**Background**

Steel fabricators and small plate yards cut brackets, flanges and base plates from heavy mild steel plate by hand torch, or buy them in. They need a floor-standing gantry CNC oxy-fuel cutting machine with two torches. We plan to build 60 a year.

**Goals**

- Cut stock plates of 3,000 by 6,000 mm, up to 50 mm thick.
- Cut the same part with both torches at once, as close as 250 mm apart, or with one torch while the other is shut off.
- Move at 12 m/min in both horizontal directions and at 1.5 m/min in height. Each torch holder carries 10 kg.
- Keep cut parts within 1 mm per metre.
- Raise the torch tips 50 mm clear of the thickest plate. The customer's table has its slats 350 mm above the floor.

**Constraints**

- Room: a bay of 9 by 5 m, with a concrete floor up to 5 mm out of level.
- Mass without the table: at most 1,600 kg.
- Supply: 230 V single phase, 16 A, at most 2,000 W. Fuel gas and oxygen arrive by hose with EN 561 couplings. Cutting oxygen is 7 bar at the torch.
- Surroundings: slag spatter, dust, 5 to 40 °C.
- An operator may lean on the control desk with 300 N. An axis that runs into its end at rated thrust must do no damage.
- One stop button cuts motion and gas.
- Works cost: at most €16,000 a machine.
- Our shop machines, cuts, bends, welds, paints and assembles. Outside firms supply castings, forgings, extrusions, mouldings, gear cutting, long grinding, heat treatment, circuit boards and standard drives.

---

**What a seven-tonne plate decides**

The thickest plate weighs 3 × 6 × 0.05 m × 7,850 kg/m³ = 7.1 t. A table that carried it under a fixed bridge would sweep at least 12 m, and the bay has 9 m. So the plate lies still and the gantry moves along two floor rails.

I estimate the loaded gantry at 845 kg, to be confirmed by weighing. Reaching 12 m/min in 0.2 s takes 1 m/s², so 845 N. Plate cutting needs little force. Straight motion, spatter and an uneven floor are the harder problems.

**A track that tolerates the floor**

Profile guides would need a machined bed 8 m long on each side, which the cost aim rules out. I use 24 kg/m rail with its head planed. A 38 kg/m rail would add 2 × 8 m × 14 kg/m = 224 kg and bring 1,400 kg to 1,624 kg, over the limit.

Nine sole plates carry each rail. Four M12 set screws level each plate by up to 8 mm before it is anchored and grouted. The rack sits under the rail head with its teeth facing away from the cut.

Only the right truck is guided sideways, by four 40 mm track rollers on the rail head. Over 35 K the 3,900 mm span grows by 1.6 mm, and the left truck's flat wheels let it.

**End trucks**

The trucks are 1,600 mm long with wheels 1,195 mm apart. With 6,040 mm of travel, they fit on 8 m of rail. Each is a welded box of 6 mm S235 sheet. A casting would need large patterns for only 120 trucks a year.

The worst wheel load is about 3.5 kN, an estimate. It bends the fixed 25 mm axle with 190 N m, so 190,000 / 1,534 mm³ = 124 MPa, which C45 carries: normalised, it yields at about 305 MPa. Axle bores are reamed in line after welding, because the weld pulls the walls.

**Two pinions that follow their racks**

One motor with a shaft across the gantry would wind up over 3.9 m and could not square the beam. Each truck therefore has its own 750 W servo, 45:1 reducer and module 2 pinion of 30 teeth. Thrust is 2.4 N m × 45 × 0.9 / 0.03 m = 3,240 N a side, at 12.6 m/min. The load asks about 500 N on the heavier side, so this is a generous reserve.

A pinion fixed at one distance would bind or rattle as the left truck shifts with heat. Each drive stands on a swinging plate whose pivot lies on the rack's pitch line, so thrust itself does not move it. A spring of about 830 N presses the pinion in with 830 × 195 / 110 = 1,470 N. Tooth separation at 4,000 N of thrust is 4,000 × tan 20° = 1,456 N. Beyond that the pinion backs off 1.4 mm to a locked stop screw and stays in mesh.

**The beam and its guides**

The beam is a 200 by 280 by 8 mm steel tube. With both carriages at mid-span, taken as 80 kg, it sags about 0.06 mm: 785 N × 3,900³ / (48 × 210,000 × 8 × 10⁷). An aluminium beam of this section would sag three times as much and grow at a different rate from its steel rails.

A tube's face is not straight enough for profile guides. Two flat bars are welded on, the beam is stress relieved, and both bars are ground in one holding. The cross rack sits behind the beam, out of the spatter.

**One servo for two torches**

A servo for each carriage would allow mirrored parts, but the brief asks for copies. The right carriage is driven. It pulls a 40 by 0.15 mm steel band, and the left carriage clamps to that band by a hand knob. This saves a servo, a drive and a reducer.

The 400 W cross servo gives 1.27 × 45 × 0.9 / 0.03 = 1,714 N. Accelerating both carriages takes about 80 N plus drag, so this too is a reserve.

The carriages close up to 208 mm between torches, which leaves 20 mm for fingers at each side of the knob.

**Torch height without a brake**

A ball screw could drop the torch when power fails, unless it had a brake. A 16 by 4 mm lead screw in a bronze nut has a lead angle of about 5° and holds itself. A 0.8 N m gear motor gives 0.8 × 2π × 0.35 / 0.004 = 440 N against about 150 N of weight. At 420 rpm it lifts at 1.68 m/min.

Two hardened 16 mm shafts guide the slide. A capacitive ring round each nozzle reads the height. A folded steel hood keeps slag off.

**Gas, current and moving lines**

Mains and gases enter at a floor stand at mid travel, so the supply chain need cover only half the run. Two more chains in a tray behind the beam serve the carriages. Each torch has its own three gas valves, igniter, relays and fuse, so one can stay shut.

The stop button drops one contactor that feeds the drives, lifters and gas valves.

**Making sixty a year**

At this volume, laser-cut, folded and welded steel needs no dies made for a single part. The lifter blocks are milled from 6061 aluminium with all seats in one holding, which keeps the shafts parallel. Pulley pins and roller bushes are turned from free-cutting bar. Servos, reducers, guides, racks, torches, valves and the controller are bought.

**Assembly and service**

The rails are levelled and clipped down first. The trucks follow, then the beam, which is bolted on loosely, squared with jack screws and tightened. Guides, carriages, lifters, band, chains, gas cabinet and console come next. A bolted cover on each truck opens onto its drive. Once the stop screw is backed out, a release screw draws the pinion clear of the rack.

**Check against the brief**

- Plate length: met, 6,010 mm between limit switches. The 10 mm to spare asks for careful plate placing.
- Plate width: met by one torch alone, 3,034 mm, and by the two together, 3,242 mm. Two carriages on one pair of guides cost each torch 208 mm. The span of 3,900 mm makes up for it: on one 180 mm shorter, a torch would cover 3,034 − 180 = 2,854 mm and miss any single contour wider than that.
- Torch spacing: met, 208 mm. Shutting off one torch: met.
- Speeds: met by calculation, 12.6 and 1.68 m/min. Payload of 10 kg: the lifting force is met by calculation; the guides under the overhung load are to be tested.
- 1 mm per metre: to be tested. The encoders sit on the motors and do not see rack errors.
- Tip clearance: met, 74 mm over a 50 mm plate.
- Bay: met, 8.0 by 4.60 m. Floor level: met, 8 mm of adjustment.
- Mass: met by estimate, about 1,400 kg.
- Power: met by calculation. Motion takes about 0.2 kW and the 24 V supply under 0.6 kW.
- EN 561 couplings: met. Cutting 50 mm plate, and oxygen at 7 bar under flow: to be tested. Spatter and dust: to be tested. Heat growth: not shown. The drives' stop screws are set at 30 °C or below, from where the beam shrinks by at most 3,900 × 0.000012 × 25 = 1.2 mm. That leaves the left pinion about 0.2 mm for rails that aren't parallel. How true they can be laid, and whether its stop screw needs a wider gap, has to be worked out. Set at 40 °C, the left pinion would use up its 1.4 mm before the beam had shrunk by 1.6 mm. Console temperature at 40 °C: to be tested.
- Leaning on the desk: the console's arms see about 64 MPa of the 225 MPa at which S235 bar 25 mm thick yields, with the load at the desk's worst corner. The desk sheet is to be tested.
- End stops: the steel holds at rated thrust; the rubber buffers are to be tested. The rail stop's root sees 3,240 × 23 / 1,680 = 44 MPa, and the beam stop's 1,714 × 41 / 1,204 = 58 MPa. Their feet are weaker at the first screw hole, with 3,240 × 29 / 1,416 = 66 MPa and 1,714 × 49.5 / 771 = 110 MPa, against the same 225 MPa.
- Stop button: missed. It cuts motion and gas, but through a single contactor. If its contacts weld, only the controller's emergency input is left to keep the gantry from moving on and the torches from burning on. Before release, a second contactor must sit in series with it, under a safety relay that refuses a restart while either is stuck. The gear plate has 45 mm free on one side of the present contactor and 32 mm on the other; the relay's circuit, and ways for its wires among the others, have to be worked out.
- Cost: not costed, so the €16,000 stays open until the parts are priced from quotes, before release. The light rail, the band and the untooled steelwork serve it. The oversized servos work against it.
- Peak motor torque would load the travel reducer's shaft with 6,400 / cos 20° = 6.8 kN against its 6 kN rating, and the cross reducer's with 3,400 / cos 20° = 3.6 kN against 3 kN. The drives are therefore set to limit the motors to their rated torque, which leaves √(3,240² + 1,470²) = 3.6 kN, the spring's push included, and 1,714 / cos 20° = 1.8 kN. Shafts are usually rated at their middle and these teeth sit further out, so both loads are to be checked with the reducers' maker for that place.
- Change not yet in the model: it has neither the second contactor nor the safety relay.

design.py (build123d, millimetres) builds the pieces and their assembly, and ends with product, the parts list, where each made piece names the folder of its shop programs. Its other words: bodies: what moves as one, the first standing still; joins: how the copies of a body hold; joints: a tree, each at 0 in the pose drawn; after: joints that move first; holds_by: the pair that keeps a setting, or hand, or load; lifts_off: kept on by its weight, or free to be pulled out; flexible: thin and springy; stops: copies that meet at the end of a range; couples: gears, screws, belts and cables; springs: their two ends; cables: drawn only; order: each copy with the way it comes from, and how far; show: about six seconds of the product at work; stands: false if it is held, hung or bolted down; mounted: what a wall, door or bench holds; comes_out: pulls right out; yearly: how many are made in a year; spec: the ratings, loads, sizes and flows of such a product; drives: what moves each axis; tools: tool points with their payload; unit: two parts of one bought reducer or screw. Part 1 of 6:

FILE: design.py
"""Gantry CNC plate cutter: two floor rails, two end trucks, a box beam and two torch carriages."""

import math
from functools import cache

from build123d import *


UP, DOWN, LEFT, RIGHT, FRONT, BACK = (0, 0, 1), (0, 0, -1), (-1, 0, 0), (1, 0, 0), (0, -1, 0), (0, 1, 0)
SIDES = (-1, 1)
CLEAR = {3: 3.4, 4: 4.5, 5: 5.5, 6: 6.6, 8: 9, 10: 11, 12: 13.5}  # ISO 273 clearance holes
COARSE = {3: 0.5, 4: 0.7, 5: 0.8, 6: 1, 8: 1.25, 10: 1.5, 12: 1.75}
SLIP = 0.02  # comes off a shaft that is pushed into its bore
TIGHT = 0.02  # N7 seat of a bearing that is pressed in
LEAD_IN, ROOT_R = 0.5, 0.8

# Racks and pinions
MODULE, TEETH, PRESSURE_ANGLE, BACKLASH = 2, 30, 20, 0.1
TOOTH_PITCH, PINION_R = math.pi * MODULE, MODULE * TEETH / 2
RACK_FACE, RACK_H, PINION_FACE = 20, 25, 24
TRAVEL_RACK_TEETH, CROSS_RACK_TEETH = 3 * 326, 2 * 255  # lengths of 2 m and 1.6 m, butted
TRAVEL_RACK_HOLES = [n * TRAVEL_RACK_TEETH * TOOTH_PITCH / 3 + 325 * k for n in (-1, 0, 1) for k in range(-3, 4)]
CROSS_RACK_HOLES = [a * CROSS_RACK_TEETH * TOOTH_PITCH / 4 + 375 * k for a in SIDES for k in range(-2, 3)]
PINION_WASHER_D, PINION_WASHER_T, PINION_SCREW = 42, 4, 8
# Servo motors of frame 80 and 60 on 45:1 planetary reducers of frame 115 and 90, whose shafts reach through the teeth; keys to DIN 6885
TRAVEL_DRIVE = dict(case=115, frame=80, gear=150, motor=125, pilot=90, circle=130, screw=8, shaft=32, out=79, key=10, keyway=19.3, hub=50, pinion=76)
CROSS_DRIVE = dict(case=90, frame=60, gear=115, motor=110, pilot=80, circle=100, screw=6, shaft=22, out=55, key=6, keyway=13.8, hub=40, pinion=52)
SHAFT_COLLAR, REDUCER_FLANGE = 4, 10

# Floor track: 24 kg/m rail with its head and rack seats planed, on sole plates
SPAN, RAIL_L, RAIL_MID = 3900, 8000, 3080
RAIL_H, RAIL_FOOT, RAIL_HEAD, RAIL_WEB, RAIL_TOE, RACK_SEAT = 107, 92, 50, 11, 9, 4.5
SOLE_W, SOLE_L, SOLE_T, SOLE_PITCH = 280, 160, 12, 937.5
SOLES = [RAIL_MID + k * SOLE_PITCH for k in range(-4, 5)]
LEVELLERS = [(a * 68, b * 60) for a in SIDES for b in SIDES]
CLIP_X, CLIP_W, CLIP_H, CLIP_HEEL, CLIP_RELIEF = 57, 25, 24, (14, 22), 2
RAIL_TOP = SOLE_T + RAIL_H
TRAVEL_RACK_Z, TRAVEL_RACK_X = 76, RACK_SEAT + RACK_H - MODULE
TRAVEL = [-120, 5920]
RAIL_STOP = dict(leg=100, high=75, wall=12, width=70, screw=10, holes=(38, 72), buffer_at=35, stud=8, stud_l=23, d=40, h=30)
FLAG_X, FLAG_H, SWITCH_GAP, SWITCH_L = -100, 101, 2, 50
OVERRUN = 15  # from a limit switch to its buffer; a 6 m plate fits between the switches

# End trucks; y is counted from the beam's face, heights from the truck's underside
TRUCK_Z, TRUCK_W, TRUCK_T, TRUCK_R = 130, 280, 6, 8
TRUCK_IN = TRUCK_W / 2 - TRUCK_T
NOSE_Y, NOSE_H, PEDESTAL_Y, PEDESTAL_H, SLOPE_Y, TAIL_Y, TAIL_H = -620, 270, -50, 575, 620, 980, 300
NOSE_PLATE, NOSE_HAND_HOLE, COVER_T = 220, 170, 2
NOSE_SCREWS = [(a * 100, b * 100) for a in SIDES for b in SIDES]
SERVICE_Y, SERVICE_Z, SERVICE_L, SERVICE_H = 350, 142, 500, 256
SERVICE_SCREWS = [(a * 238, b * 100) for a in SIDES for b in (-1, 0, 1)]
SEAT_L, SEAT_T, SEAT_PROUD, FOOT_T = 300, 14, 1, 19  # seat and foot are faced after welding
SEAT_Z = PEDESTAL_H + SEAT_PROUD - SEAT_T
SEAT_Y = PEDESTAL_Y + SEAT_L / 2
BEAM_BOLTS = [(x, b * 126) for x in (-100, 0, 100) for b in SIDES]
BOLT_SINK, CABLE_HOLE, PORT_D = 12.5, 60, 50
JACK_Y, JACK_T, JACK_Z = 265, 12, 11
INLET_Z, RISER_Y, RIB_Z, RIB_END, MOTOR_CABLE_X = 212, 560, 520, 83, -10
# Wheels on 6205 bearings, and NUKR 40 stud track rollers as side guides
WHEEL_D, WHEEL_W, AXLE_D, AXLE_HEAD, AXLE_HEAD_T, AXLE_SCREW = 100, 60, 25, 48, 4, 18.5
WHEEL_BEARING = (AXLE_D, 52, 15)
ROLLER_D, ROLLER_W, ROLLER_STUD, ROLLER_STUD_L, ROLLER_RACE, ROLLER_WASHER_T = 40, 20, 18, 36.5, 26, 3
WHEELS, AXLE_Z = (-375, 820), RAIL_TOP + WHEEL_D / 2 - TRUCK_Z
BOSS_D, BOSS_L, WHEEL_SLEEVE, END_PLAY = 44, 18, (32, 26), 0.6
SLEEVE_OUTER, SLEEVE_INNER, SLEEVE_MID = TRUCK_IN - WHEEL_W / 2 - END_PLAY, TRUCK_IN - WHEEL_W / 2 - BOSS_L, WHEEL_W - 2 * WHEEL_BEARING[2]
PLATE_T, TIP_INSET = 12, 50
TIPS = [(-1, NOSE_Y + TIP_INSET), (1, TAIL_Y - TIP_INSET)]
ROLLER_X, ROLLER_DROP, ECCENTRIC = (RAIL_HEAD + ROLLER_D) / 2, 12, 1
BUSH_HEX, BUSH_SPIGOT, SCRAPER_T, SCRAPER_X, SCRAPER_Y = 30, 25, 3, 20, 40
# Swinging drive plate; its pivot lies on the rack's pitch line, so that thrust neither lifts nor presses the pinion
PINION_X, PINION_Y = TRAVEL_RACK_X + PINION_R, 330
PIVOT_Y, POST_Y, SLOT_Y, SWING, FOLLOW = -110, 85, 125, 2.5, 2
SWING_T, DRIVE_FLOOR_Z, DRIVE_FLOOR_T = 11.8, 14, 15
SHOULDER_D, SHOULDER_L, SHOULDER_THREAD_L = 12, 12, 16  # ISO 7379
SWING_Z = DRIVE_FLOOR_Z - (SHOULDER_L + SWING_T) / 2
POST_X, POST_T, POST_W, POST_TOP, LUG_X, SPRING_Z = 5, 20, 36, 100, 90, 50
BACK_STOP_Z, BACK_STOP_L, BACK_STOP_GAP, BACK_STOP_TURNS, RELEASE_L = 76, 90, 2.5, 6, 110
SPRING_D, SPRING_WIRE, SPRING_COILS, SPRING_L, SPRING_FREE = 32, 5, 7, LUG_X - POST_X - POST_T, 83
TRUCK_EARTHS = [(-100, POST_Y), (-100, -60)]
TRAVEL_RACK_MID = PINION_Y + (TRAVEL_RACK_TEETH / 2 - 28) * TOOTH_PITCH
WEB_HOLES = [TRAVEL_RACK_MID + y for y in TRAVEL_RACK_HOLES]
RAIL_STOPS = [(-1, NOSE_Y - COVER_T + TRAVEL[0] - RAIL_STOP["h"]), (1, TAIL_Y + TRAVEL[1] + RAIL_STOP["h"])]

# Beam; heights are counted from its middle
BEAM_L, BEAM_H = SPAN + TRUCK_W, 280
BEAM_D, BEAM_WALL, BEAM_R, CAP_T = 200, 8, 16, 6
BEAM_Z = TRUCK_Z + SEAT_Z + SEAT_T + FOOT_T + BEAM_H / 2
GUIDE_Z, GUIDE_L, GUIDE_MID = 80, 3540, -45  # so long that one torch alone spans a 3 m plate
GUIDE_SEAT_W, GUIDE_SEAT_T = 45, 19.5
CONSOLE_PORT, TRAY_PORT = (2030, -70), (1425, -70)  # cable holes in the front and rear wall
LEDGE_W, LEDGE_T, LEDGE_Z, LEDGE_L, RACK_GAP, RACK_HOLE = 20, 12, 118, 3210, 2, 7
BEAM_STOP = dict(leg=72, high=72, wall=17, width=25, screw=8, holes=(32, 57), buffer_at=58, stud=6, stud_l=18, d=25, h=20)
STOP_REACH = 72  # of the left stop over the guide; it keeps the igniter 15 off the truck
# Steel band and its pulleys on 6001 bearings
BAND_W, BAND_T, PULLEY_D, PULLEY_W, PULLEY_Y, PULLEY_OUT = 40, 0.15, 60, 50, -14, 45
PULLEY_BEARING = (12, 28, 8)
FORK_L, FORK_D, FORK_H, FORK_T, FORK_BASE_T, FORK_BASE_H, TENSION_Z = 74, 80, 70, 4, 8, 110, 43
FORK_SCREWS = [(y, b * 40) for y in (46, 74) for b in SIDES]
# Chain tray behind the beam
STRUT_W, STRUT_H, TRAY_Z = 25, 40, 900
TRAY_L, TRAY_W, TRAY_H, TRAY_Y, TRAY_SCREW_X, SHEET_T = 1240, 170, 50, 360, 300, 2
TRAYS = [k * TRAY_L for k in (-1, 0, 1)]
TRAY_ARMS = [x + a * TRAY_SCREW_X for x in TRAYS for a in SIDES]
TRAY_ARM_L, CABINET_ARM_L, FLANGE_T, FLANGE_SCREW = 240, 490, 8, 40
ARM_Y = BEAM_D + FLANGE_T
LANE, TRAY_WINDOW, TRAY_WINDOW_X = 40, (230, 70), 100

# Carriages; y is counted from the back of the plate, heights from its lower edge
SLAVE_X, MASTER_X, CARRIAGE_Z = -737, 800, 700
CARRIAGE_W, CARRIAGE_H, EAR_X, EAR_H, CLAMP_X, JAW_SCREW = 136, 562, 140, 72, 104, 29
JAW_W, JAW_T, PAD_T = 30, 16, 6
BAND_Z, BLOCK_X, JAW_GROOVE = BEAM_Z - CARRIAGE_Z, 34, BAND_W + 4
HOOD_Y, HOOD_T, HOOD_R, HOOD_SCREW_Y, HOSE_PORT = -148, 1.5, 3, -65, (-22, 200)
SHELF_L, SHELF_T, GUSSET_ROOT, GUSSET_TIP, SHELF_SCREW_X = 296, 4, 92, 22, 52
HOSE_HOLE_Y, LEAD_HOLE, LEAD_Z = -128, (30, 76), 525
LEAD_GROMMET, PORT_GROMMET = (25, 19), (PORT_D, PORT_D - 3)  # hole and bore
HOSE_D, TAIL_D, TAIL_BORE, PILOT_D, PILOT_TAIL = 13, 7, 4.5, 8, 4.5  # ISO 3821 hose 6.3 x 13 and pilot hose 4 x 8 on their tails
VALVE_XS, VALVE_Y, VALVE_PORT, VALVE_SCREWS = (-36, 0, 36), 28, 16, [(-9.5, 19), (9.5, -19)]
BOX_Y, BOX_H, BOX_SCREW_X = 118, 21, 46
BRACKET_L, BRACKET_T, BRACKET_LANE, CHAIN_SCREW = 270, 6, 230, 18
BRACKET_HOLES = [(a * 24, y) for a in SIDES for y in (15, 55)]
DRIVE_ARM_Z, DRIVE_ARM_T, DRIVE_ARM_SCREWS, CROSS_PINION_X = 322, 15, (-56, -10, 38), -100
DRIVE_ARM_W, DRIVE_ARM_END, GUARD_DROP, GUARD_SCREW_Y = 100, 55, 57, 22
CROSS_SWITCH, FLAG_L, FLAG_T, FLAG_SCREWS = (-45, 150), 90, 12, [(-25, -22), (25, -22)]
FLAG_SINK = 11.2  # ISO 10642 M5
# Lifters
STROKE, LIFTS = 200, (135, 75)
BLOCK_T, BLOCK_FRONT, HEAD_Z, BLOCK_SCREW_X = 20, -110, 336, 22
SCREW_Y, SHAFT_X, SHAFT_D, SHAFT_SEAT, SHAFT_L, LEAD = -42, 42, 16, 10, 390, 4
HEAD_BEARING, FOOT_BEARING, RETAINER_X, RETAINER_T = (10, 26, 8), (8, 22, 7), 21, 4
FOOT_FLOAT = 1  # the head bearing locates the screw; the foot bearing slides in an H7 seat
BUMPER_L, NUT_D, NUT_FLANGE_T, NUT_CIRCLE = 24, 24, 8, 33
MOTOR_PLATE_T, COUPLING_Z, COUPLING_L, COUPLING_D, GRUB_Z = 5, 366, 32, 21, (8, 25)
LIFT_SWITCH, LIFT_STOP, STOP_BEYOND = (44, -86), (-44, -86), 1  # the bumpers give 1, then the stop screws bear, 1 before the switches' faces
# Torch and holder; heights are counted from the top of the arm
RAM_Y, RAM_D, RAM_L, RAM_SPIGOT, RAM_BUSH_D = -84, 28, 296, (20, 16), 34
ARM_T, ARM_W, ARM_R, ARM_REACH, ARM_CLAMP, SLIT = 22, 44, 4, 150, 24, 2
TORCH_D, TORCH_TIP, TORCH_VALVES, TORCH_TOP, ARRESTOR_L = 25, -206, 65, 140, 56
TORCH_INLETS, STUB_L = [(-12.5, 7), (0, -14.5), (12.5, 7)], 12  # EN 560: G3/8 left-hand for fuel, G1/4 for preheat and cutting oxygen
BAR_Z, BAR_T, BAR_CLAMP, IGNITER_X, IGNITER_D, PROBE_X, PROBE_D = -130, 12, 22, -92, 14, -62, 10
IGNITER_BEND, IGNITER_MOUTH, PILOT_PORT = -40, (47, -62), (-18, 50)  # from the bar; the flame crosses the torch's axis 7 under the tip
PILOT_MOUTH = (-IGNITER_D / 2, 0, PILOT_PORT[1] - 21)
RING_D, RING_BORE, RING_T, RING_GAP, RING_Z = 70, 40, 3, 24, TORCH_TIP + 6  # sensing ring, open toward the igniter

# Drag chains 25 x 54: the heading of each link from the carriage down to the tray, and the links that lie there
CHAIN_H, CHAIN_PIN_X, CHAIN_END_T = 40, 45, 5
CHAIN_TOP, CHAIN_LOW = CARRIAGE_Z + CARRIAGE_H + SHELF_T + BRACKET_T + CHAIN_H / 2, TRAY_Z + SHEET_T + CHAIN_H / 2
CROSS_CHAIN = dict(pitch=62, h=CHAIN_H, w=66, lying=19, drop=CHAIN_TOP - CHAIN_LOW, end=CHAIN_PIN_X, screw=5, step=0)
CHAINS = [CROSS_CHAIN | dict(side=-1, headings=[0, 0, 0, 0, 0, 18, 40, 34, 23, 20, 20, 42, 75, 110, 145]),
          CROSS_CHAIN | dict(side=1, lying=20, headings=[0, 12, 13, 14, 14, 15, 15, 16, 16, 16, 25, 58, 92, 126, 160])]
# Supply chain 45 x 75 in a trough outside the right rail, from the inlet stand at mid travel to the truck's tail
SUPPLY_X, TOW_Y, TOW_ROOT = 260, 960, 50
TROUGH_L, TROUGH_W, TROUGH_H = 1100, 150, 60
STAND_L, STAND_OUT, STAND_H, STAND_GAP, STAND_INLET_Z = 300, 190, 90, 42, 50
STAND_INLETS, STAND_EARTH = [100 + 50 * k for k in range(4)], (130, 50)  # mains, fuel, preheat and cutting oxygen
SUPPLY_LOW, SUPPLY_TOP = SHEET_T + 32, TRUCK_Z + INLET_Z
SUPPLY_CHAIN = dict(pitch=80, h=64, w=87, lying=38, drop=SUPPLY_TOP - SUPPLY_LOW, end=60, screw=6, step=TRUCK_T - SHEET_T, side=-1, headings=[0, 15, 45, 75, 105, 135])

# Gas cabinet; counted from the middle of its front lower edge
CABINET_X, CABINET_Y, CABINET_H = 1260, 450, 605
CABINET_W, CABINET_D, CABINET_LIP, CABINET_FLOOR_T = 760, 250, 25, 4
NICHE_W, NICHE_Z, NICHE_D = 646, (20, 270), 40
CLINCH_HOLE = 5.4  # for an M4 self-clinching nut
GAS_Z, GAS_FIRST, GAS_PITCH, GAUGE_PLATE, GAUGE_PLATE_T = 545, -270, 107, (386, 107), 1.5
REGULATOR_XS = [GAS_FIRST + 2 * k * GAS_PITCH for k in range(3)]
GAUGE_XS = [x + GAS_PITCH for x in REGULATOR_XS]
GAUGE_SMALL, GAUGE_LARGE, GAUGE_H, BONNET_D = 63, 80, 26, 42
G14, G38, G14_PITCH = 13.16, 16.66, 1.337  # G1/4 and G3/8 pipe threads
GAUGE_STEM, GAUGE_SEAL_T, TEE_PORT, TEE_INLET, TEE_OUTLETS = 22, 1.5, 12, 39, (26, 50)  # EN 837-1: the stem seals on a washer at its end
TEE_TOP = TEE_PORT - GAUGE_STEM - GAUGE_SEAL_T
CABINET_BOLTS = [(x - CABINET_X, y) for x in TRAY_ARMS[-2:] for y in (100, 200)]
NICHE_SCREWS, GAS_ENTRY, GAS_OUTLETS = [(-200, 56), (200, 56)], (335, 190), [(35, 120), (100, 120)]
CABINET_SCREWS = [(a * (CABINET_W / 2 - 15), b * 260) for a in SIDES for b in (-1, 0, 1)]

# Console; counted from the floor under the middle of its screen face
CONSOLE_AT, CONSOLE_TURN = (1834, -545, 690), -33
CONSOLE_W, CONSOLE_D, CONSOLE_H, FRAME_T = 430, 370, 800, 4
CONSOLE_IN = CONSOLE_W / 2 - SHEET_T
DESK_OUT, DESK_LOW, DESK_HIGH = 95, 170, 250
DESK_SCREWS = [(x, -72) for x in (-160, 0, 160)]
DESK_BAR_Z, DESK_PLAY = DESK_HIGH + 5, 1
START_AT, STOP_AT, POWER_AT, LAMPS = (66, -50), (108, -50), (150, -50), [(-12, -50), (23, -50)]
TOGGLES = [(-188, -48), (-158, -48), (-188, -90), (-158, -90), (-53, -90), (-16, -90), (21, -90)]
PANEL_Z, PANEL_W, PANEL_H, PANEL_T, SCREEN, SCREEN_Y = 531, 390, 502, 6, (338, 270), 94
CHASSIS, PANEL_SCREWS = (340, 456, 70), [(a * 183, b * 180) for a in SIDES for b in (-1, 0, 1)]
SOCKETS, SOCKET_Y, SOCKET_DEPTH = dict(inputs=(-110, 53), outputs=(-40, 53), motors=(30, 39), supply=(100, 20)), -202, 50
CONSOLE_ARMS, CONSOLE_ARM_L, CONSOLE_BOLTS = (1845, 2055), 410, (270, 390)
# Electrics on the gear plate, seen from behind
GEAR_Y, GEAR_Z, GEAR_W, GEAR_H, GEAR_BAR = 130, 460, 356, 600, (30, 6)
GEAR_SCREWS = [(a * 168, b * 285) for a in SIDES for b in SIDES]
DOOR_SCREWS = [(a * 195, b * 280) for a in SIDES for b in (-1, 0, 1)]
FAN_AT, EXIT_AT, FAN_PITCH, AIR_FILTER, AIR_FILTER_T = (0, 0), (0, 230), 105, 124, 12
CONSOLE_ENTRY, MAIN_SWITCH_AT, MAIN_SWITCH = (-60, 105), (120, 80), (48, 60, 60)
SERVO_AMP, FILTER, BREAKER, CONTACTOR = (60, 150, 150), (50, 90, 40), (36, 85, 70), (45, 80, 85)
SERVO_AMPS, FILTER_AT, BREAKER_AT, CONTACTOR_AT = [(-125, 180), (-50, 180), (25, 180)], (142, 10), (135, -156), (110, 180)
CONTROL_BREAKER_AT, CONTACTOR_POLES = (93, 10), 5  # live, neutral, 24 V, holding contact, coil
HEIGHT_UNIT, HEIGHT_UNITS = (36, 100, 100), [(9, -5), (51, -5)]
BOARD_AT, BOARD_W, BOARD_H, BOARD_T, STANDOFF = (-95, -20), 160, 90, 1.6, 10
BOARD_HOLES = [(x, b * 39) for x in (-74, 0, 74) for b in SIDES]
BOARD_PLUGS = dict(slave=(-37, 37), master=(37, 37), outputs=(-37, -37), inputs=(22, -37), plus=(49.5, -37), minus=(54.5, -37))
SUPPLY_AT, SUPPLY_HOLES = (-60, -165), [(a * 75, b * 25) for a in SIDES for b in SIDES]
STRIP_AT, STRIP_SCREW_X = (-20, -255), 46
PLATE_EARTHS, AMP_EARTHS, CASE_EARTH = [(135 - 20 * k, -255) for k in range(4)], [(x + 37.5, 263) for x, _ in SERVO_AMPS], (-185, 220)
EYE_T, LOCK_WASHER_T = 1, 0.5

# Units as sold
PROFILE_RAIL_L = GUIDE_L  # rail length; cut to order
PROFILE_RAIL_WR = 23  # rail width
PROFILE_RAIL_HR = 18  # rail height
PROFILE_RAIL_WAIST = 16.6  # rail width between the ball tracks
PROFILE_RAIL_PITCH = 60  # rail holes' pitch
PROFILE_RAIL_END = 8  # least distance from a rail hole to the rail's end
PROFILE_RAIL_HOLE = 7  # rail's screw hole
PROFILE_RAIL_HEAD = 11  # counterbore diameter
PROFILE_RAIL_SINK = 9  # counterbore depth
PROFILE_RAIL_H = 33  # height from the rail's underside to the carriage's top
PROFILE_RAIL_GAP = 7  # carriage's height above the rail's underside
PROFILE_RAIL_W = 48  # carriage width
PROFILE_RAIL_BODY = 48  # carriage width below the flange
PROFILE_RAIL_FLANGE = 10  # flange thickness
PROFILE_RAIL_LC = 59  # carriage length over its end caps
PROFILE_RAIL_LB = 35.5  # length of its steel block
PROFILE_RAIL_BY = 35  # carriage holes' pitch across
PROFILE_RAIL_TH = 6  # carriage holes' thread
PROFILE_RAIL_DEEP = 9  # carriage holes' thread depth
PLANETARY_GEAR_MOTOR_D = 42  # gearbox diameter
PLANETARY_GEAR_MOTOR_MOTOR = 41.8  # motor diameter
PLANETARY_GEAR_MOTOR_GEAR = 41.5  # gearbox length, longer with each stage
PLANETARY_GEAR_MOTOR_CAN = 67  # motor length behind it
PLANETARY_GEAR_MOTOR_SHAFT = 8  # shaft diameter
PLANETARY_GEAR_MOTOR_FLAT = 7  # shaft thickness at the flat
PLANETARY_GEAR_MOTOR_CUT = 16  # length of the flat
PLANETARY_GEAR_MOTOR_E = 22  # shaft length from the front face
PLANETARY_GEAR_MOTOR_BOSS = 25  # centring boss diameter
PLANETARY_GEAR_MOTOR_BH = 2.5  # centring boss height
PLANETARY_GEAR_MOTOR_PCD = 35  # bolt circle
PLANETARY_GEAR_MOTOR_N = 4  # tapped holes
PLANETARY_GEAR_MOTOR_MS = 4  # thread of the holes
PLANETARY_GEAR_MOTOR_DEEP = 8  # depth of the holes
LINEAR_BALL_BUSH_SHAFT = 16  # shaft diameter (h6, hardened)
LINEAR_BALL_BUSH_D = 26  # outer diameter
LINEAR_BALL_BUSH_L = 68  # length
LINEAR_BALL_BUSH_SPAN = 49.8  # over the retaining ring grooves
LINEAR_BALL_BUSH_RING = 1.3  # groove width
LINEAR_BALL_BUSH_ROOT = 24.9  # groove diameter
STAR_KNOB_D = 32  # diameter over the lobes
STAR_KNOB_H = 21  # height
STAR_KNOB_HUB = 14  # hub diameter
STAR_KNOB_HUB_H = 10  # hub's face to the lobes' underside
STAR_KNOB_THREAD = 8  # thread diameter
STAR_KNOB_PITCH = 1.25  # thread pitch
STAR_KNOB_INSERT = 9  # diameter of the steel moulded in
STAR_KNOB_STUD = 25  # stud length below the hub
STAR_KNOB_BORE = 12  # thread depth of the bush (in a knob with a stud: depth of its anchor)
EMERGENCY_STOP_D = 22  # threaded body in the hole
EMERGENCY_STOP_COLLAR = 29.5  # collar diameter
EMERGENCY_STOP_COLLAR_H = 11  # collar height
EMERGENCY_STOP_HEAD = 40  # mushroom head diameter
EMERGENCY_STOP_HEAD_H = 19  # head height
EMERGENCY_STOP_RISE = 39  # head's top above the panel, without a key
EMERGENCY_STOP_TRAVEL = 5  # travel to the latch
EMERGENCY_STOP_PANEL = 2  # panel thickness that it is drawn for
EMERGENCY_STOP_MAX_PANEL = 5  # thickest panel
EMERGENCY_STOP_NUT = 29  # fixing ring diameter
EMERGENCY_STOP_NUT_H = 6  # fixing ring height
EMERGENCY_STOP_DEEP = 47  # depth behind the panel's front, without solder tabs
EMERGENCY_STOP_BLOCK_W = 10  # width of one contact block
EMERGENCY_STOP_BLOCK_L = 38  # length of the contact blocks
EMERGENCY_STOP_BLOCKS = 2  # contact blocks side by side
EMERGENCY_STOP_SCREW = 5.5  # head of a terminal screw, turned from behind
INDUSTRIAL_PUSH_BUTTON_BEZEL = 29.5  # bezel diameter
INDUSTRIAL_PUSH_BUTTON_BEZEL_H = 11  # bezel height
INDUSTRIAL_PUSH_BUTTON_THREAD = 22  # barrel thread, major diameter
INDUSTRIAL_PUSH_BUTTON_BUTTON = 22.5  # button diameter
INDUSTRIAL_PUSH_BUTTON_RAISE = 0  # button's top above the bezel
INDUSTRIAL_PUSH_BUTTON_TRAVEL = 4  # button travel
INDUSTRIAL_PUSH_BUTTON_PANEL = 2  # panel thickness for which the nut is drawn
INDUSTRIAL_PUSH_BUTTON_BLOCKS = [-10]  # x of each contact block's middle
INDUSTRIAL_PUSH_BUTTON_BLOCK_L = 40  # contact block length, along y
INDUSTRIAL_PUSH_BUTTON_DEPTH = 52  # depth behind the panel's front
SELECTOR_SWITCH_REACH = 14  # handle's length from the axis to its pointer end
SELECTOR_SWITCH_BEZEL = 30  # bezel diameter
SELECTOR_SWITCH_RIM = 9  # bezel height above the panel
SELECTOR_SWITCH_FACE = 23  # diameter of the turning part in the bezel
SELECTOR_SWITCH_TALL = 25  # highest point above the panel
SELECTOR_SWITCH_DRAWN = 45  # pointer as drawn, left of upright
SELECTOR_SWITCH_PANEL = 2  # panel thickness that the nut is drawn for
SELECTOR_SWITCH_BLOCKS = 1  # contact blocks: one in the middle, or two left and right of it
SELECTOR_SWITCH_DEPTH = 45  # depth behind the panel's front, without wires
POWER_SUPPLY_ENCLOSED_L = 215  # length
POWER_SUPPLY_ENCLOSED_W = 115  # width
POWER_SUPPLY_ENCLOSED_H = 50  # height
POWER_SUPPLY_ENCLOSED_HOLES = [[-75.0, -25.0], [-75.0, 25.0], [75.0, -25.0], [75.0, 25.0]]  # threaded holes in the base, x and y
POWER_SUPPLY_ENCLOSED_THREAD = 4  # their thread
POWER_SUPPLY_ENCLOSED_SCREW_IN = 4  # how deep a screw may enter the base
POWER_SUPPLY_ENCLOSED_ENDS = 9  # screw terminals
POWER_SUPPLY_ENCLOSED_PITCH = 9.5  # terminals, centre to centre
POWER_SUPPLY_ENCLOSED_STEP = 17  # length of the terminals' end
POWER_SUPPLY_ENCLOSED_VENTS = [14, 12]  # ventilation holes along and across
POWER_SUPPLY_ENCLOSED_VENT_X = 26.5  # middle of the ventilation holes
POWER_SUPPLY_ENCLOSED_FAN = [60]  # fan diameter
TERMINAL_STRIP_POLES = 12  # poles
TERMINAL_STRIP_PITCH = 11.5  # pitch
TERMINAL_STRIP_L = 137.0  # length
TERMINAL_STRIP_W = 21  # width, along the wires
TERMINAL_STRIP_H = 17.5  # height
TERMINAL_STRIP_HOLE = 3.6  # fixing hole between poles
TERMINAL_STRIP_TUBE = 6.2  # brass tube diameter
TERMINAL_STRIP_BORE = 4.1  # wire hole
TERMINAL_STRIP_SCREW = 3.5  # clamp screw thread
TERMINAL_STRIP_HEAD = 5.6  # clamp screw's head, slotted, held in its shaft
TERMINAL_STRIP_SY = 5.4  # screws from the middle, along the wires
EXTERNAL_CIRCLIP_T = 1.2  # ring thickness
EXTERNAL_CIRCLIP_LUG = 4.5  # height of the lugs, across the ring
EXTERNAL_CIRCLIP_B = 3.1  # ring's width opposite the gap
EXTERNAL_CIRCLIP_HOLE = 2  # plier holes
EXTERNAL_CIRCLIP_WIDE = 4  # width of a lug, along the ring
EXTERNAL_CIRCLIP_GROOVE = LINEAR_BALL_BUSH_ROOT  # groove diameter
EXTERNAL_CIRCLIP_GAP = 4.2  # gap between the lugs, fitted
P_CLIP_D = 18  # diameter of the cable, pipe or hose that it holds
P_CLIP_W = 12  # width of the steel band
P_CLIP_T = 0.8  # thickness of the band
P_CLIP_LINER = 1.5  # thickness of the rubber under the band
P_CLIP_BEND = 1.5  # inner radius of the upper leg's bend
P_CLIP_HOLE = 5.3  # screw hole
P_CLIP_HX = 17  # from the bundle's axis to the screw
P_CLIP_END = 23  # from the bundle's axis to the legs' end
P_CLIP_RUN = 7.5  # straight rubber on the lower leg
P_CLIP_ARC = 297  # how far the rubber goes round the loop
P_CLIP_WIDE = 14.4  # width over the rubber

# Places and ranges that follow from the sizes
CARRIAGE_Y = -GUIDE_SEAT_T - PROFILE_RAIL_H
GUIDE_HOLES = [(k + 0.5) * PROFILE_RAIL_PITCH - GUIDE_L / 2 for k in range(GUIDE_L // PROFILE_RAIL_PITCH)]
BLOCKS = [(a * BLOCK_X, BAND_Z + b * GUIDE_Z) for a in SIDES for b in SIDES]
BLOCK_HOLES = [(x, z + c * PROFILE_RAIL_BY / 2) for x, z in BLOCKS for c in SIDES]
CROSS_RACK_Y = BEAM_D + RACK_GAP + RACK_H - MODULE
CROSS_PINION_Y = CROSS_RACK_Y + PINION_R - CARRIAGE_Y
CROSS_RACK_MID, CROSS_RACK_HOLE_Y = MASTER_X + CROSS_PINION_X - 112.5 * TOOTH_PITCH, 9
LEFTMOST, RIGHTMOST = (GUIDE_MID + a * (GUIDE_L - CARRIAGE_W) / 2 + STOP_REACH * (a < 0) for a in SIDES)
CLOSEST = EAR_X + CARRIAGE_W / 2  # leaves 20 for the fingers at each side of the clamp's knob
CROSS = [LEFTMOST + CLOSEST - MASTER_X, RIGHTMOST - MASTER_X]
CROSS_FLAGS = [(end + CROSS_SWITCH[0], CARRIAGE_Y + CROSS_SWITCH[1]) for end in (LEFTMOST, RIGHTMOST)]  # the slave trips the left one, the master the right
CROSS_SWITCH_Z = BAND_Z + BEAM_H / 2 + FLAG_T + SWITCH_GAP
SPACING = [LEFTMOST - SLAVE_X, MASTER_X - CLOSEST - SLAVE_X]
BRACKET_YS = [TRAY_Y + a * LANE - CARRIAGE_Y - BRACKET_LANE for a in SIDES]
JAW_GAP = PULLEY_Y - PULLEY_D / 2 - CARRIAGE_Y
SHELF_TOP = CARRIAGE_H + SHELF_T
SLIDER_T = LINEAR_BALL_BUSH_SPAN - 2 * LINEAR_BALL_BUSH_RING  # between the bushes' circlips
SLIDER_LOW = BLOCK_T + BUMPER_L + (LINEAR_BALL_BUSH_L - SLIDER_T) / 2
SLIDER_HIGH = SLIDER_LOW + STROKE + SLIDER_T
MOTOR_Z = SHAFT_SEAT + SHAFT_L + MOTOR_PLATE_T
DESK = Plane((0, 0, DESK_HIGH), x_dir=RIGHT, z_dir=(0, DESK_LOW - DESK_HIGH, DESK_OUT))


# Features


def block(x, y, z, mode=Mode.ADD):
    """A box between two values on each axis."""
    with Locations((sum(x) / 2, sum(y) / 2, sum(z) / 2)):
        Box(abs(x[1] - x[0]), abs(y[1] - y[0]), abs(z[1] - z[0]), mode=mode)


def both(half):
    return -half, half


def rods(d, length, points, way=UP, mode=Mode.ADD):
    """A cylinder from each point."""
    with Locations(*[Plane(Vector(*p), z_dir=way) for p in points]):
        Cylinder(d / 2, length, align=(Align.CENTER, Align.CENTER, Align.MIN), mode=mode)


def holes(d, depth, points, way=UP):
    rods(d, depth, points, way, Mode.SUBTRACT)


def window(w, h, r, centres, depth, plane=Plane.XY):
    """Cuts openings with round corners from a plane."""
    with BuildSketch(plane) as opening:
        with Locations(*centres):
            RectangleRounded(w, h, r)
    extrude(opening.sketch, amount=depth, mode=Mode.SUBTRACT)


def outline(corners, plane=Plane.XY):
    """A polygon; a third number rounds its corner."""
    area = sum(a[0] * b[1] - a[1] * b[0] for a, b in zip(corners, [*corners[1:], corners[0]]))
    with BuildSketch(plane) as shape:
        Polygon(*[c[:2] for c in (corners if area > 0 else corners[::-1])], align=None)
        for u, v, r in (c for c in corners if len(c) == 3):
            fillet(shape.vertices().sort_by_distance((u, v, 0))[0], r)
    return shape.sketch


def folded(path, t, r, plane):
    """The section of a bent sheet that lies to the left of the path, with inside radius r."""
    points = [Vector(*p) for p in path]
    normals = [Vector(a.Y - b.Y, b.X - a.X).normalized() for a, b in zip(points, points[1:])]
    near, far = [], []
    for p, m, n in zip(points, [normals[0], *normals], [*normals, normals[-1]]):
        q, turn = p + (m + n) * (t / (1 + m.dot(n))), m.cross(n).Z
        near.append((p.X, p.Y, r + t * (turn > 0)) if turn else (p.X, p.Y))
        far.append((q.X, q.Y, r + t * (turn < 0)) if turn else (q.X, q.Y))
    return outline(near + far[::-1], plane)


def turned(profile, mode=Mode.ADD):
    """Revolves (radius, height) corners about z."""
    revolve(outline(profile, Plane.XZ), Axis.Z, mode=mode)


def ring(outer, bore, length, edge=LEAD_IN):
    """The section of a sleeve with all four edges broken."""
    a, b = bore / 2, outer / 2
    return [(a + edge, 0), (b - edge, 0), (b, edge), (b, length - edge), (b - edge, length), (a + edge, length), (a, length - edge), (a, edge)]


def lead_in(d, points):
    """Chamfers the mouths of bores that open upward."""
    with Locations(*points):
        Cone(d / 2 - LEAD_IN, d / 2 + LEAD_IN, 2 * LEAD_IN, align=(Align.CENTER, Align.CENTER, Align.MAX), mode=Mode.SUBTRACT)


def square_of(circle, x=0, y=0):
    """Four points on a bolt circle."""
    return [(x + a * circle / math.sqrt(8), y + b * circle / math.sqrt(8)) for a in SIDES for b in SIDES]


def shifted(points, by):
    return [(u + by[0], v + by[1]) for u, v in points]


def lugs(size, centres=((0, 0),)):
    """The two fixing holes of each unit on the gear plate."""
    return [(u, v + b * (size[1] / 2 + 7)) for u, v in centres for b in SIDES]


def chain_pins(chain):
    """The pivots (x, z) of a drag chain, from its moving end to its fixed end."""
    pins, side, pitch, low = [(0, 0)], chain["side"], chain["pitch"], -chain["drop"]
    for heading in map(math.radians, chain["headings"]):
        pins.append((pins[-1][0] + side * pitch * math.cos(heading), pins[-1][1] - pitch * math.sin(heading)))
    landing = pins[-1][0] - side * math.sqrt(pitch**2 - (pins[-1][1] - low) ** 2)
    return pins + [(landing - side * k * pitch, low) for k in range(chain["lying"] + 1)]


CHAIN_ENDS = [x + c["side"] * CHAIN_PIN_X + chain_pins(c)[-1][0] for x, c in zip((SLAVE_X, MASTER_X), CHAINS)]
ANCHOR_SCREWS = [(x - a * CHAIN_PIN_X, a * LANE + b * CHAIN_SCREW) for x, a in zip(CHAIN_ENDS, SIDES) for b in SIDES]
STAND_Y = TOW_Y + chain_pins(SUPPLY_CHAIN)[-1][0] + STAND_GAP
TOW_SCREWS = [(SUPPLY_X + b * CHAIN_SCREW, TOW_Y + SUPPLY_CHAIN["end"]) for b in SIDES]
STAND_SCREWS = [(b * CHAIN_SCREW, SUPPLY_CHAIN["end"] - STAND_GAP) for b in SIDES]
FAN_SCREWS, EXIT_SCREWS = (square_of(FAN_PITCH * math.sqrt(2), *centre) for centre in (FAN_AT, EXIT_AT))
UNIT_HOLES = (lugs(SERVO_AMP, SERVO_AMPS) + lugs(HEIGHT_UNIT, HEIGHT_UNITS) + lugs(FILTER, [FILTER_AT])
              + lugs(BREAKER, [BREAKER_AT, CONTROL_BREAKER_AT]) + lugs(CONTACTOR, [CONTACTOR_AT]))


# Floor track


def make_sole_plate():
    with BuildPart() as plate:
        with BuildSketch():
            RectangleRounded(SOLE_W, SOLE_L, 10)
            with GridLocations(210, 100, 2, 2):
                SlotOverall(30, 14, mode=Mode.SUBTRACT)  # for M12 floor anchors
        extrude(amount=SOLE_T)
        holes(10, SOLE_T, [(a * CLIP_X, 0) for a in SIDES])
        holes(12, SOLE_T, LEVELLERS)  # set screws level the plate, then it is anchored and grouted
    return plate.part


def make_rail_clip():  # bridges from its heel to the rail's foot, which so takes half the screw's preload
    toe, (heel, back) = RAIL_FOOT / 2 + 1 - CLIP_X, CLIP_HEEL
    with BuildPart() as clip:
        extrude(outline([(toe, CLIP_RELIEF), (heel - CLIP_RELIEF, CLIP_RELIEF), (heel, 0), (back, 0), (back, CLIP_H, 4), (toe - 14, CLIP_H, 6), (toe - 14, RAIL_TOE), (toe, RAIL_TOE)], Plane.XZ), amount=CLIP_W / 2, both=True)
        holes(CLEAR[10], CLIP_H, [(0, 0)])
    return clip.part


def rack_section(teeth):
    """Teeth along x that point up from the pitch line; both ends lie in the middle of a gap."""
    slope, half = math.tan(math.radians(PRESSURE_ANGLE)), teeth * TOOTH_PITCH / 2
    tip, root = TOOTH_PITCH / 4 - MODULE * slope, TOOTH_PITCH / 4 + 1.25 * MODULE * slope
    tooth = [(-root, -1.25 * MODULE), (-tip, MODULE), (tip, MODULE), (root, -1.25 * MODULE)]
    top = [((k + 0.5) * TOOTH_PITCH - half + x, z) for k in range(teeth) for x, z in tooth]
    return outline([(-half, MODULE - RACK_H), (-half, -1.25 * MODULE), *top, (half, -1.25 * MODULE), (half, MODULE - RACK_H)], Plane.XZ.offset(-RACK_FACE / 2))


def make_travel_rack():  # the lengths butt on the shoulder of the rail's seat, and are pitched with a piece of rack; drawn as one
    with BuildPart() as rack:
        extrude(rack_section(TRAVEL_RACK_TEETH), amount=RACK_FACE)
        holes(8, 15, [(x, 0, MODULE - RACK_H) for x in TRAVEL_RACK_HOLES])
    return rack.part


def stop_angle(stop, *root):
    leg, high, wall = stop["leg"], stop["high"], stop["wall"]
    with BuildPart() as angle:
        extrude(outline([(0, 0), (leg, 0), (leg, wall), (wall, wall, *root), (wall, high), (0, high)], Plane.XZ), amount=stop["width"] / 2, both=True)
        holes(CLEAR[stop["screw"]], wall, [(x, 0) for x in stop["holes"]])
        holes(stop["stud"], wall, [(0, 0, stop["buffer_at"])], RIGHT)
    return angle.part


def make_rail_stop():
    return stop_angle(RAIL_STOP)


def make_travel_flag():  # its head leans toward the rail's end
    edge = TIPS[1][1] + TRAVEL[1] - OVERRUN - SOLES[-1]
    with BuildPart() as flag:
        extrude(outline([(-15, 0), (15, 0), (15, FLAG_H - 40), (35, FLAG_H - 20), (35, FLAG_H, 3), (edge, FLAG_H, 3), (edge, FLAG_H - 20), (-15, FLAG_H - 40)], Plane.YZ), amount=PLATE_T / 2, both=True)
    return flag.part


def make_supply_trough():
    w = TROUGH_W / 2
    with BuildPart() as trough:
        extrude(folded([(-w, TROUGH_H), (-w, 0), (w, 0), (w, TROUGH_H)], SHEET_T, SHEET_T, Plane.XZ), amount=TROUGH_L / 2 - 0.5, both=True)
        holes(CLEAR[8], SHEET_T, [(a * (w - 17), b * (TROUGH_L / 2 - 100)) for a in SIDES for b in SIDES])  # for M8 floor anchors
    return trough.part


def make_inlet_stand():  # holds the supply chain's fixed end, and the couplings for the buyer's lead and hoses
    with BuildPart() as stand:
        extrude(folded([(-TROUGH_W / 2, 0), (STAND_OUT, 0), (STAND_OUT, STAND_H)], TRUCK_T, TRUCK_R, Plane.XZ), amount=-STAND_L)
        holes(SUPPLY_CHAIN["screw"], TRUCK_T, STAND_SCREWS)
        holes(4, TRUCK_T, [STAND_EARTH])
        holes(CLEAR[10], TRUCK_T, [(x, y) for x in (20 - TROUGH_W / 2, 80) for y in (25, STAND_L - 20)])  # for M10 floor anchors
        holes(20, TRUCK_T, [(STAND_OUT, STAND_INLETS[0], STAND_INLET_Z)], LEFT)  # M20 x 1.5 conduit thread
        holes(CLEAR[12], TRUCK_T, [(STAND_OUT, y, STAND_INLET_Z) for y in STAND_INLETS[1:]], LEFT)
    return stand.part


# End trucks


def truck_side():
    bend = TRUCK_R + TRUCK_T
    return outline([(NOSE_Y, 0), (TAIL_Y, 0), (TAIL_Y, TAIL_H, bend), (SLOPE_Y, PEDESTAL_H, bend), (PEDESTAL_Y, PEDESTAL_H), (PEDESTAL_Y, NOSE_H, TRUCK_R), (NOSE_Y, NOSE_H, bend)], Plane.YZ)


def make_inner_side():
    with BuildPart() as side:
        extrude(truck_side(), amount=TRUCK_T)
    return side.part


def make_outer_side():
    with BuildPart() as side:
        extrude(truck_side(), amount=TRUCK_T)
        window(SERVICE_L - 50, SERVICE_H - 36, 15, [(SERVICE_Y, SERVICE_Z)], TRUCK_T, Plane.YZ)
        holes(5, TRUCK_T, [(0, y, z) for y, z in shifted(SERVICE_SCREWS, (SERVICE_Y, SERVICE_Z))], RIGHT)
        holes(AXLE_D, TRUCK_T, [(0, y, AXLE_Z) for y in WHEELS], RIGHT)
        holes(5, TRUCK_T, [(0, y + a * AXLE_SCREW, AXLE_Z) for y in WHEELS for a in SIDES], RIGHT)
    return side.part


def make_nose_skin():
    with BuildPart() as skin:
        path = [(PEDESTAL_Y, SEAT_Z), (PEDESTAL_Y, NOSE_H), (NOSE_Y, NOSE_H), (NOSE_Y, 0)]
        extrude(folded(path, TRUCK_T, TRUCK_R, Plane.YZ), amount=TRUCK_IN, both=True)
        window(NOSE_HAND_HOLE, NOSE_HAND_HOLE, 15, [(0, NOSE_H / 2)], -TRUCK_T, Plane.XZ.offset(-NOSE_Y))
        holes(5, TRUCK_T, [(x, NOSE_Y, NOSE_H / 2 + z) for x, z in NOSE_SCREWS], BACK)
    return skin.part


def make_tail_skin():
    with BuildPart() as skin:
        path = [(TAIL_Y, 0), (TAIL_Y, TAIL_H), (SLOPE_Y, PEDESTAL_H), (PEDESTAL_Y + SEAT_L, PEDESTAL_H)]
        extrude(folded(path, TRUCK_T, TRUCK_R, Plane.YZ), amount=TRUCK_IN, both=True)
        holes(PORT_D, TRUCK_T, [(0, TAIL_Y, INLET_Z)], FRONT)  # mains and hoses come in
        holes(PORT_D, TRUCK_T, [(0, RISER_Y, PEDESTAL_H)], DOWN)  # the hoses go on to the gas cabinet
    return skin.part


def make_tow_arm():  # carries the supply chain's moving end
    tip, back = SUPPLY_X + SUPPLY_CHAIN["w"] / 2 + 5, TAIL_Y + 170
    with BuildPart() as arm:
        extrude(outline([(TOW_ROOT, TAIL_Y), (tip, TAIL_Y, 5), (tip, back, 40), (TOW_ROOT, back, 40)]), amount=-PLATE_T)
        window(110, 70, 20, [(TOW_ROOT + 100, TAIL_Y + 75)], -PLATE_T)
        holes(SUPPLY_CHAIN["screw"], PLATE_T, TOW_SCREWS, DOWN)
    return arm.part


def make_beam_seat():
    with BuildPart() as seat:
        block(both(TRUCK_IN), both(SEAT_L / 2), (0, SEAT_T))
        holes(12, SEAT_T, BEAM_BOLTS)
        holes(CABLE_HOLE, SEAT_T, [(0, 0)])
    return seat.part


def make_pedestal_rib():  # backs the console's arms and carries the motor cables' clip
    with BuildPart() as rib:
        block(both(TRUCK_IN), (PEDESTAL_Y + TRUCK_T, RIB_END), (0, PLATE_T))
        holes(5, 13, [(MOTOR_CABLE_X - P_CLIP_HX, RIB_END, PLATE_T / 2)], FRONT)
    return rib.part


def make_jack_lug():  # its screw squares the beam
    with BuildPart() as lug:
        extrude(outline([(-20, 0), (20, 0), (20, 28, 5), (-20, 28, 5)], Plane.XZ), amount=-JACK_T)
        holes(10, JACK_T, [(0, 0, JACK_Z)], BACK)
    return lug.part


def make_nose_plate():
    with BuildPart() as plate:
        with BuildSketch():
            RectangleRounded(NOSE_PLATE, NOSE_PLATE, 3)
        extrude(amount=COVER_T)
        holes(CLEAR[5], COVER_T, NOSE_SCREWS)
    return plate.part


def make_service_cover():
    with BuildPart() as cover:
        with BuildSketch():
            RectangleRounded(SERVICE_L, SERVICE_H, 4)
        extrude(amount=COVER_T)
        holes(CLEAR[5], COVER_T, SERVICE_SCREWS)
    return cover.part


def make_tip_plate():  # carries guide rollers, scraper and limit switch, and backs the skin where the buffer meets it
    with BuildPart() as plate:
        block(both(TRUCK_IN), (TRUCK_T - TIP_INSET, SCRAPER_Y), (0, PLATE_T))
        holes(BUSH_SPIGOT, PLATE_T, [(a * ROLLER_X, 0) for a in SIDES])
        holes(12, PLATE_T, [(FLAG_X, 0)])
        holes(5, 13, [(a * SCRAPER_X, SCRAPER_Y, PLATE_T / 2) for a in SIDES], FRONT)
    return plate.part


def make_scraper():
    reach = TRUCK_Z + PLATE_T / 2 - RAIL_TOP - 0.5
    with BuildPart() as scraper:
        extrude(outline([(-30, -reach, 1), (30, -reach, 1), (30, 12, 3), (-30, 12, 3)]), amount=SCRAPER_T)
        with BuildSketch():
            with GridLocations(2 * SCRAPER_X, 1, 2, 1):
                SlotOverall(9, CLEAR[5], rotation=90)
        extrude(amount=SCRAPER_T, mode=Mode.SUBTRACT)
    return scraper.part


def roller_bush(offset):
    r, top = (BUSH_SPIGOT - SLIP) / 2, ROLLER_DROP + PLATE_T - 0.5
    with BuildPart() as bush:
        with BuildSketch():
            RegularPolygon(BUSH_HEX / 2, 6, major_radius=False)
        extrude(amount=ROLLER_DROP)
        turned([(0, 0), (r, 0), (r, top - LEAD_IN), (r - LEAD_IN, top), (0, top)])
        holes(ROLLER_STUD, top, [(0, offset)])
    return bush.part


def make_plain_bush():
    return roller_bush(0)


def make_eccentric_bush():  # a spanner turns its roller up to the rail
    return roller_bush(ECCENTRIC)


def make_wheel():
    r, seat, deep = WHEEL_D / 2, (WHEEL_BEARING[1] - TIGHT) / 2, WHEEL_BEARING[2]
    half = [(seat - 3, deep), (seat, deep, ROOT_R), (seat, 1), (seat + 1, 0), (r - 2, 0), (r, 2)]
    with BuildPart() as wheel:
        turned(half + [(x, WHEEL_W - z, *radius) for x, z, *radius in half[::-1]])
    return wheel.part


def make_axle():
    r, head, end = (AXLE_D - SLIP) / 2, AXLE_HEAD / 2, TRUCK_W - TRUCK_T - 1
    with BuildPart() as axle:
        turned([(0, -AXLE_HEAD_T), (head - LEAD_IN, -AXLE_HEAD_T), (head, LEAD_IN - AXLE_HEAD_T), (head, 0), (r, 0), (r, end - 1), (r - 1, end), (0, end)])
        holes(CLEAR[5], AXLE_HEAD_T, [(a * AXLE_SCREW, 0) for a in SIDES], DOWN)
    return axle.part


def sleeve(outer, bore, length, edge=LEAD_IN):
    with BuildPart() as tube:
        turned(ring(outer, bore, length, edge))
    return tube.part


def make_axle_boss():
    return sleeve(BOSS_D, AXLE_D, BOSS_L)


def make_outer_sleeve():
    return sleeve(*WHEEL_SLEEVE, SLEEVE_OUTER)


def make_inner_sleeve():
    return sleeve(*WHEEL_SLEEVE, SLEEVE_INNER)


def make_middle_sleeve():
    return sleeve(*WHEEL_SLEEVE, SLEEVE_MID)


def make_drive_floor():  # the gear motor lifts out through its opening with the pinion on
    r, left = TRAVEL_DRIVE["case"] / 2 + 7, POST_X - 12
    with BuildPart() as floor:
        block(both(TRUCK_IN), (PIVOT_Y - 30, SLOT_Y + 30), (0, DRIVE_FLOOR_T))
        opening = [(left, -r), (PINION_X + r + 3, -r), (PINION_X + r + 3, r), (POST_X + POST_T + 16, r), (POST_X + POST_T + 16, POST_Y + POST_W / 2 + 7), (left, POST_Y + POST_W / 2 + 7)]
        extrude(outline([(*corner, 6) for corner in opening]), amount=DRIVE_FLOOR_T, mode=Mode.SUBTRACT)
        holes(10, DRIVE_FLOOR_T, [(TRAVEL_RACK_X, PIVOT_Y), (TRAVEL_RACK_X, SLOT_Y)])
        holes(4, 9, [(x, y, DRIVE_FLOOR_T) for x, y in TRUCK_EARTHS], DOWN)
    return floor.part

def make_swing_plate():  # faced 0.2 under its screws' shoulders; the slot lets the pinion follow its rack both ways
    w = TRAVEL_DRIVE["case"] / 2 + 2.5
    with BuildPart() as plate:
        corners = [(-PINION_R - 20, PIVOT_Y - 18), (20 - PINION_R, PIVOT_Y - 18), (w, -POST_Y), (w, POST_Y), (20 - PINION_R, SLOT_Y + 18), (-w, SLOT_Y + 18), (-w, -w)]
        extrude(outline([(*corner, 10) for corner in corners]), amount=SWING_T)
        holes(TRAVEL_DRIVE["pilot"], SWING_T, [(0, 0)])
        lead_in(TRAVEL_DRIVE["pilot"], [(0, 0, SWING_T)])
        holes(TRAVEL_DRIVE["screw"], SWING_T, square_of(TRAVEL_DRIVE["circle"]))
        holes(SHOULDER_D, SWING_T, [(-PINION_R, PIVOT_Y)])
        throw, follow = ((SLOT_Y - PIVOT_Y) * math.radians(angle) for angle in (SWING, FOLLOW))
        with BuildSketch():
            with Locations(((follow - throw) / 2 - PINION_R, SLOT_Y)):
                SlotOverall(throw + follow + SHOULDER_D + 0.2, SHOULDER_D + 1)
        extrude(amount=SWING_T, mode=Mode.SUBTRACT)
    return plate.part


def make_spring_post():
    foot = SWING_Z + SWING_T
    with BuildPart() as post:
        block((0, POST_T), both(POST_W / 2), (0, POST_TOP - foot))
        holes(10, POST_T, [(0, 0, SPRING_Z - foot)], RIGHT)
        holes(4, 9, [(POST_T / 2, 0, POST_TOP - foot)], DOWN)
    return post.part


def make_spring_lug():
    foot = DRIVE_FLOOR_Z + DRIVE_FLOOR_T
    top = BACK_STOP_Z + 14 - foot
    with BuildPart() as lug:
        extrude(outline([(-19, 0), (19, 0), (19, top, 5), (-19, top, 5)], Plane.YZ), amount=PLATE_T)
        holes(14.5, PLATE_T, [(0, -1, SPRING_Z - foot)], RIGHT)
        holes(10, PLATE_T, [(0, 0, BACK_STOP_Z - foot)], RIGHT)
    return lug.part


def make_mesh_spring():
    with BuildPart() as spring:
        rods(SPRING_D, SPRING_L, [(0, 0)])
        holes(SPRING_D - 2 * SPRING_WIRE, SPRING_L, [(0, 0)])
    return spring.part


def pinion_teeth():
    """Involute teeth, the first one on +x."""
    angle = math.radians(PRESSURE_ANGLE)
    base, tip, root = PINION_R * math.cos(angle), PINION_R + MODULE, PINION_R - 1.25 * MODULE

    def flank(r, tooth, side):
        roll = math.acos(min(base / r, 1))
        turn = tooth * math.tau / TEETH + side * ((TOOTH_PITCH / 2 - BACKLASH) / (2 * PINION_R) + math.tan(angle) - angle - math.tan(roll) + roll)
        return r * math.cos(turn), r * math.sin(turn)

    with BuildSketch() as teeth:
        with BuildLine():
            for k in range(TEETH):
                for side in SIDES:
                    Line(flank(root, k, side), flank(base, k, side))
                    ThreePointArc(flank(base, k, side), flank(PINION_R, k, side), flank(tip, k, side))
                Line(flank(tip, k, -1), flank(tip, k, 1))
                Line(flank(root, k, 1), flank(root, k + 1, -1))
        make_face()
    return teeth.sketch


def pinion(drive):
    with BuildPart() as gear:
        extrude(pinion_teeth(), amount=PINION_FACE, dir=UP)
        hub = drive["hub"] / 2
        turned([(0, 0), (hub + 1, 0), (hub + 1, PINION_FACE), (hub, PINION_FACE, ROOT_R), (hub, drive["pinion"]), (0, drive["pinion"])])
        holes(drive["shaft"], drive["pinion"], [(0, 0)])
        lead_in(drive["shaft"], [(0, 0, drive["pinion"])])
        block((0, drive["keyway"]), both(drive["key"] / 2), (0, drive["pinion"]), Mode.SUBTRACT)
    return gear.part


def make_travel_pinion():
    return pinion(TRAVEL_DRIVE)


def make_cross_pinion():
    return pinion(CROSS_DRIVE)


def make_pinion_washer():
    return make_washer(CLEAR[PINION_SCREW], PINION_WASHER_D, PINION_WASHER_T)


# Beam


def make_beam():
    with BuildPart() as beam:
        with BuildSketch(Plane.YZ):
            with Locations((BEAM_D / 2, 0)):
                RectangleRounded(BEAM_D, BEAM_H, BEAM_R)
                RectangleRounded(BEAM_D - 2 * BEAM_WALL, BEAM_H - 2 * BEAM_WALL, BEAM_R - BEAM_WALL, mode=Mode.SUBTRACT)
        extrude(amount=BEAM_L / 2 - CAP_T, both=True)
        holes(BEAM_STOP["screw"], BEAM_WALL, [(GUIDE_MID + a * (GUIDE_L / 2 + BEAM_STOP["h"] + x), 0, GUIDE_Z) for a in SIDES for x in BEAM_STOP["holes"]], BACK)
        holes(8, BEAM_WALL, [(x, BEAM_D, TRAY_Z - STRUT_H / 2 + b * FLANGE_SCREW - BEAM_Z) for x in TRAY_ARMS for b in SIDES], FRONT)
        holes(5, BEAM_WALL, [(x, y, BEAM_H / 2) for flag in CROSS_FLAGS for x, y in shifted(FLAG_SCREWS, flag)], DOWN)
        holes(PORT_D, BEAM_WALL, [(a * SPAN / 2, SEAT_Y, -BEAM_H / 2) for a in SIDES])  # cable ways
        holes(PORT_D, BEAM_WALL, [(CONSOLE_PORT[0], 0, CONSOLE_PORT[1]), (TRAY_PORT[0], BEAM_D - BEAM_WALL, TRAY_PORT[1])], BACK)
    return beam.part


def make_beam_cap():
    with BuildPart() as cap:
        with BuildSketch(Plane.YZ):
            with Locations((BEAM_D / 2, 0)):
                RectangleRounded(BEAM_D, BEAM_H, BEAM_R)
        extrude(amount=-CAP_T)
        window(10, BAND_W + 10, 3, [(PULLEY_Y + PULLEY_D / 2, 0)], -CAP_T, Plane.YZ)  # the band returns inside the beam
        holes(6, CAP_T, [(0, y, z) for y, z in FORK_SCREWS], LEFT)
    return cap.part


def make_diaphragm():  # 1 under the tube's bore, to slide in
    w, h = BEAM_D - 2 * BEAM_WALL - 1, BEAM_H - 2 * BEAM_WALL - 1
    with BuildPart() as plate:
        with BuildSketch(Plane.YZ) as shape:
            Rectangle(w, h)
            chamfer(shape.vertices(), 15)
        extrude(amount=CAP_T / 2, both=True)
        window(90, 200, 30, [(0, 0)], CAP_T, Plane.YZ.offset(-CAP_T / 2))
        window(36, BAND_W + 20, 6, [(-w / 2, 0)], CAP_T, Plane.YZ.offset(-CAP_T / 2))
    return plate.part


def make_beam_foot():
    with BuildPart() as foot:
        block(both(TRUCK_W / 2 - 1), both(SEAT_L / 2), (0, FOOT_T))
        with Locations(*[(x, y, FOOT_T) for x, y in BEAM_BOLTS]):
            CounterBoreHole(CLEAR[12] / 2, 11, BOLT_SINK)
        holes(CABLE_HOLE, FOOT_T, [(0, 0)])
    return foot.part


def make_guide_seat():
    with BuildPart() as seat:
        block(both(GUIDE_L / 2), both(GUIDE_SEAT_W / 2), (0, GUIDE_SEAT_T))
        holes(6, 15, [(x, 0, GUIDE_SEAT_T) for x in GUIDE_HOLES], DOWN)  # size 25 profile rail: M6 at 60
    return seat.part


def make_rack_ledge():
    with BuildPart() as ledge:
        block(both(LEDGE_L / 2), (0, LEDGE_W), (-LEDGE_T, 0))
        holes(6, LEDGE_T, [(x, RACK_GAP + CROSS_RACK_HOLE_Y) for x in CROSS_RACK_HOLES], DOWN)
    return ledge.part


def make_cross_rack():  # stands clear of the beam, and is set to its pinion in wide holes; its two lengths are drawn as one
    with BuildPart() as rack:
        extrude(rack_section(CROSS_RACK_TEETH), amount=RACK_FACE)
        holes(RACK_HOLE, RACK_FACE, [(x, -RACK_FACE / 2, MODULE - RACK_H + CROSS_RACK_HOLE_Y) for x in CROSS_RACK_HOLES], BACK)
    return rack.part


def make_beam_stop():
    return stop_angle(BEAM_STOP, 5)


def make_long_stop():  # at the left end; its nose lies over the guide rail
    leg, high, wall, z = (BEAM_STOP[size] for size in ("leg", "high", "wall", "buffer_at"))
    with BuildPart() as stop:
        extrude(outline([(0, 0), (leg, 0), (leg, wall), (wall, wall, 5), (wall, high), (-STOP_REACH, high), (-STOP_REACH, 2 * z - high), (0, 2 * z - high, 4)], Plane.XZ), amount=BEAM_STOP["width"] / 2, both=True)
        holes(CLEAR[BEAM_STOP["screw"]], wall, [(x, 0) for x in BEAM_STOP["holes"]])
        holes(BEAM_STOP["stud"], BEAM_STOP["stud_l"] + 4, [(-STOP_REACH, 0, z)], RIGHT)
    return stop.part
